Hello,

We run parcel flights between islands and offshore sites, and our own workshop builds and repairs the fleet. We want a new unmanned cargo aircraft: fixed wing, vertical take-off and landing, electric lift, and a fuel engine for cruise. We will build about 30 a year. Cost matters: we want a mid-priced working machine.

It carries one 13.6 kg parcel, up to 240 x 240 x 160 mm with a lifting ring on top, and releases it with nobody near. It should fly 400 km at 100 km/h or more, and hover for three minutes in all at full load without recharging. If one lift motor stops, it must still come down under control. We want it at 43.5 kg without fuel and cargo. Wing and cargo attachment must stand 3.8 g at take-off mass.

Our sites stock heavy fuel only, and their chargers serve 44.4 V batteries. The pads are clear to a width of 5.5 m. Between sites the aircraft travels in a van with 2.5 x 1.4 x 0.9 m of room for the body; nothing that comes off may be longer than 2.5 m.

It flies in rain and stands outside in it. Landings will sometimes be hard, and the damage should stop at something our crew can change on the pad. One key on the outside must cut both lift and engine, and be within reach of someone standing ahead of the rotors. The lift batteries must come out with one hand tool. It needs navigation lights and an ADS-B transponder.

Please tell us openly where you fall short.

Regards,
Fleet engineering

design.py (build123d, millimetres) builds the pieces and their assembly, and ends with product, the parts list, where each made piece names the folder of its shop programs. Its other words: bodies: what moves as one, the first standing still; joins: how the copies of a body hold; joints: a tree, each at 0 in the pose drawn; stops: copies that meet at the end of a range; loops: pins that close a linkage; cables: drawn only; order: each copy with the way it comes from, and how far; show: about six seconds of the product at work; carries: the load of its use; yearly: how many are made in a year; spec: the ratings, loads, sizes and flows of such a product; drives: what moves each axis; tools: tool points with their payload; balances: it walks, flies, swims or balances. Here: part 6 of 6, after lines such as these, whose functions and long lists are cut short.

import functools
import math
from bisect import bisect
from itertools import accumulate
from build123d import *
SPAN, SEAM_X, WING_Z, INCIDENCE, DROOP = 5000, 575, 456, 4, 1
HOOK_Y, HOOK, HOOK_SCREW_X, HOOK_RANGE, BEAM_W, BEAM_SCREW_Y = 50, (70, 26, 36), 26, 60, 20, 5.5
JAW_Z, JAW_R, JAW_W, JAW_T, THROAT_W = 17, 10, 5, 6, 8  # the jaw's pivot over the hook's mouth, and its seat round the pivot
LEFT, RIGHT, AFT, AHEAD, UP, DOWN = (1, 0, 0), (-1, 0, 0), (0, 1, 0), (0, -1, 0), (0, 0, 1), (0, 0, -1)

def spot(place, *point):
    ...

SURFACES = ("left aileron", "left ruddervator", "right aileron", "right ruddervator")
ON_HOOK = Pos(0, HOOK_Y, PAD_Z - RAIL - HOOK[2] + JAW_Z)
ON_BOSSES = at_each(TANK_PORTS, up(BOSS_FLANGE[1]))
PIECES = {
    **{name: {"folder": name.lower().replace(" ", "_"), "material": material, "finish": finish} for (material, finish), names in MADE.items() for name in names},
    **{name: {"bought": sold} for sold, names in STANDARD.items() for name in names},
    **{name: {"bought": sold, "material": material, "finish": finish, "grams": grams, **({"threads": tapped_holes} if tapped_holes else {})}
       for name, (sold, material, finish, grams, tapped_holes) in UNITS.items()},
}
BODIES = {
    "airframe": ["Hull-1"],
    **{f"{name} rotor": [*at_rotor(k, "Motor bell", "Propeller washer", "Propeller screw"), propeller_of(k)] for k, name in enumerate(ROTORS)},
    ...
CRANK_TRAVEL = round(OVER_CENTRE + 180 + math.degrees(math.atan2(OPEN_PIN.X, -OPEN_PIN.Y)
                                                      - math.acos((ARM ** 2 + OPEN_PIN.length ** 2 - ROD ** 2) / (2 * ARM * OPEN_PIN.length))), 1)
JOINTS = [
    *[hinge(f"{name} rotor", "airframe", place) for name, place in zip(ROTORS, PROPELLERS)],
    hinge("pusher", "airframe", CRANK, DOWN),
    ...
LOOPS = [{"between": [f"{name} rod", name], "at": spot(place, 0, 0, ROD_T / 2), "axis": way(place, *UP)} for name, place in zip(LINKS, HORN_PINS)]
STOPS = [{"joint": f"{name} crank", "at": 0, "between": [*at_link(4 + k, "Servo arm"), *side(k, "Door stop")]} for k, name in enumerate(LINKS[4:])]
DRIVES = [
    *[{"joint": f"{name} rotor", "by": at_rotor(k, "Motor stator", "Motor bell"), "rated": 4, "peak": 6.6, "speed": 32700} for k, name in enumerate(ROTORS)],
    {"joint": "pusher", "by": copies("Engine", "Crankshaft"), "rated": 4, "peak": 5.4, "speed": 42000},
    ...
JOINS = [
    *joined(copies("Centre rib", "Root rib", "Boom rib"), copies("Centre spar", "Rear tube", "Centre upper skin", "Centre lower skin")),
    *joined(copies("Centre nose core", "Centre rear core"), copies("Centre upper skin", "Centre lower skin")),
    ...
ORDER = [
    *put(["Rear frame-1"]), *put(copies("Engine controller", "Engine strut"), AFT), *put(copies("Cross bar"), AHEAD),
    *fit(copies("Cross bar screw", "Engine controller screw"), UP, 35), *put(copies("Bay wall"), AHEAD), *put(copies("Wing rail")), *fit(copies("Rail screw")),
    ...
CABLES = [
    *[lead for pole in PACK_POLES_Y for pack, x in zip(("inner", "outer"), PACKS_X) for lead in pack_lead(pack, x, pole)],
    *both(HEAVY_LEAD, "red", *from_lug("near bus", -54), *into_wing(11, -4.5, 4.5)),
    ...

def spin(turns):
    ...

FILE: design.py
product = {
    "name": "Skyways V2 hybrid VTOL cargo drone",
    "yearly": 30,
    "balances": True,  # it flies
    "pieces": PIECES,
    "bodies": BODIES,
    "joins": JOINS,
    "joints": JOINTS,
    "stops": STOPS,
    "loops": LOOPS,
    "drives": DRIVES,
    # A parcel of up to 240 x 240 x 160 slides in from behind between the open doors, and is lifted until its ring latches; the doors carry nothing
    "tools": [{"on": "Hook jaw-1", "at": spot(ON_HOOK, 0, 0, -JAW_R), "payload_kg": 13.6}],
    "carries": [{"on": ["Hook jaw-1"], "newtons": 134}],
    "cables": CABLES,
    "order": ORDER,
    "show": [
        {"move": spin(3), "seconds": 1.5, "steady": True},
        {"move": {**spin(5), "throttle": 70, "pusher": 720, "left aileron": 20, "right aileron": -15, "left ruddervator": 22, "right ruddervator": 22}, "seconds": 1},
        {"move": {"pusher": 1800, "left aileron": -15, "right aileron": 20, "left ruddervator": -22, "right ruddervator": 22}, "seconds": 1},
        {"move": {**spin(7), "throttle": 0, "pusher": 2520, **dict.fromkeys(SURFACES, 0)}, "seconds": 1},
        {"move": {**spin(9), "left door crank": CRANK_TRAVEL, "right door crank": CRANK_TRAVEL}, "seconds": 1},
        {"move": {**spin(10), "hook": HOOK_RANGE}, "seconds": 0.5},
        {"move": {**spin(12), "hook": 0, "left door crank": 0, "right door crank": 0}, "seconds": 1},
    ],
    "spec": {"grams": 43500, "size": [SPAN, None, None], "volts": 44.4, "loads": [{"on": "Hook jaw-1", "newtons": 507, "way": DOWN}],
             # What comes in at the vent is air, as the fuel leaves
             "flows": [{"of": "fuel", "bar": 0.1, "in": spot(ON_BOSSES[1], 0, 0, 12), "out": spot(ON_BOSSES[0], 0, 0, 12), "bore": 3}]},
}
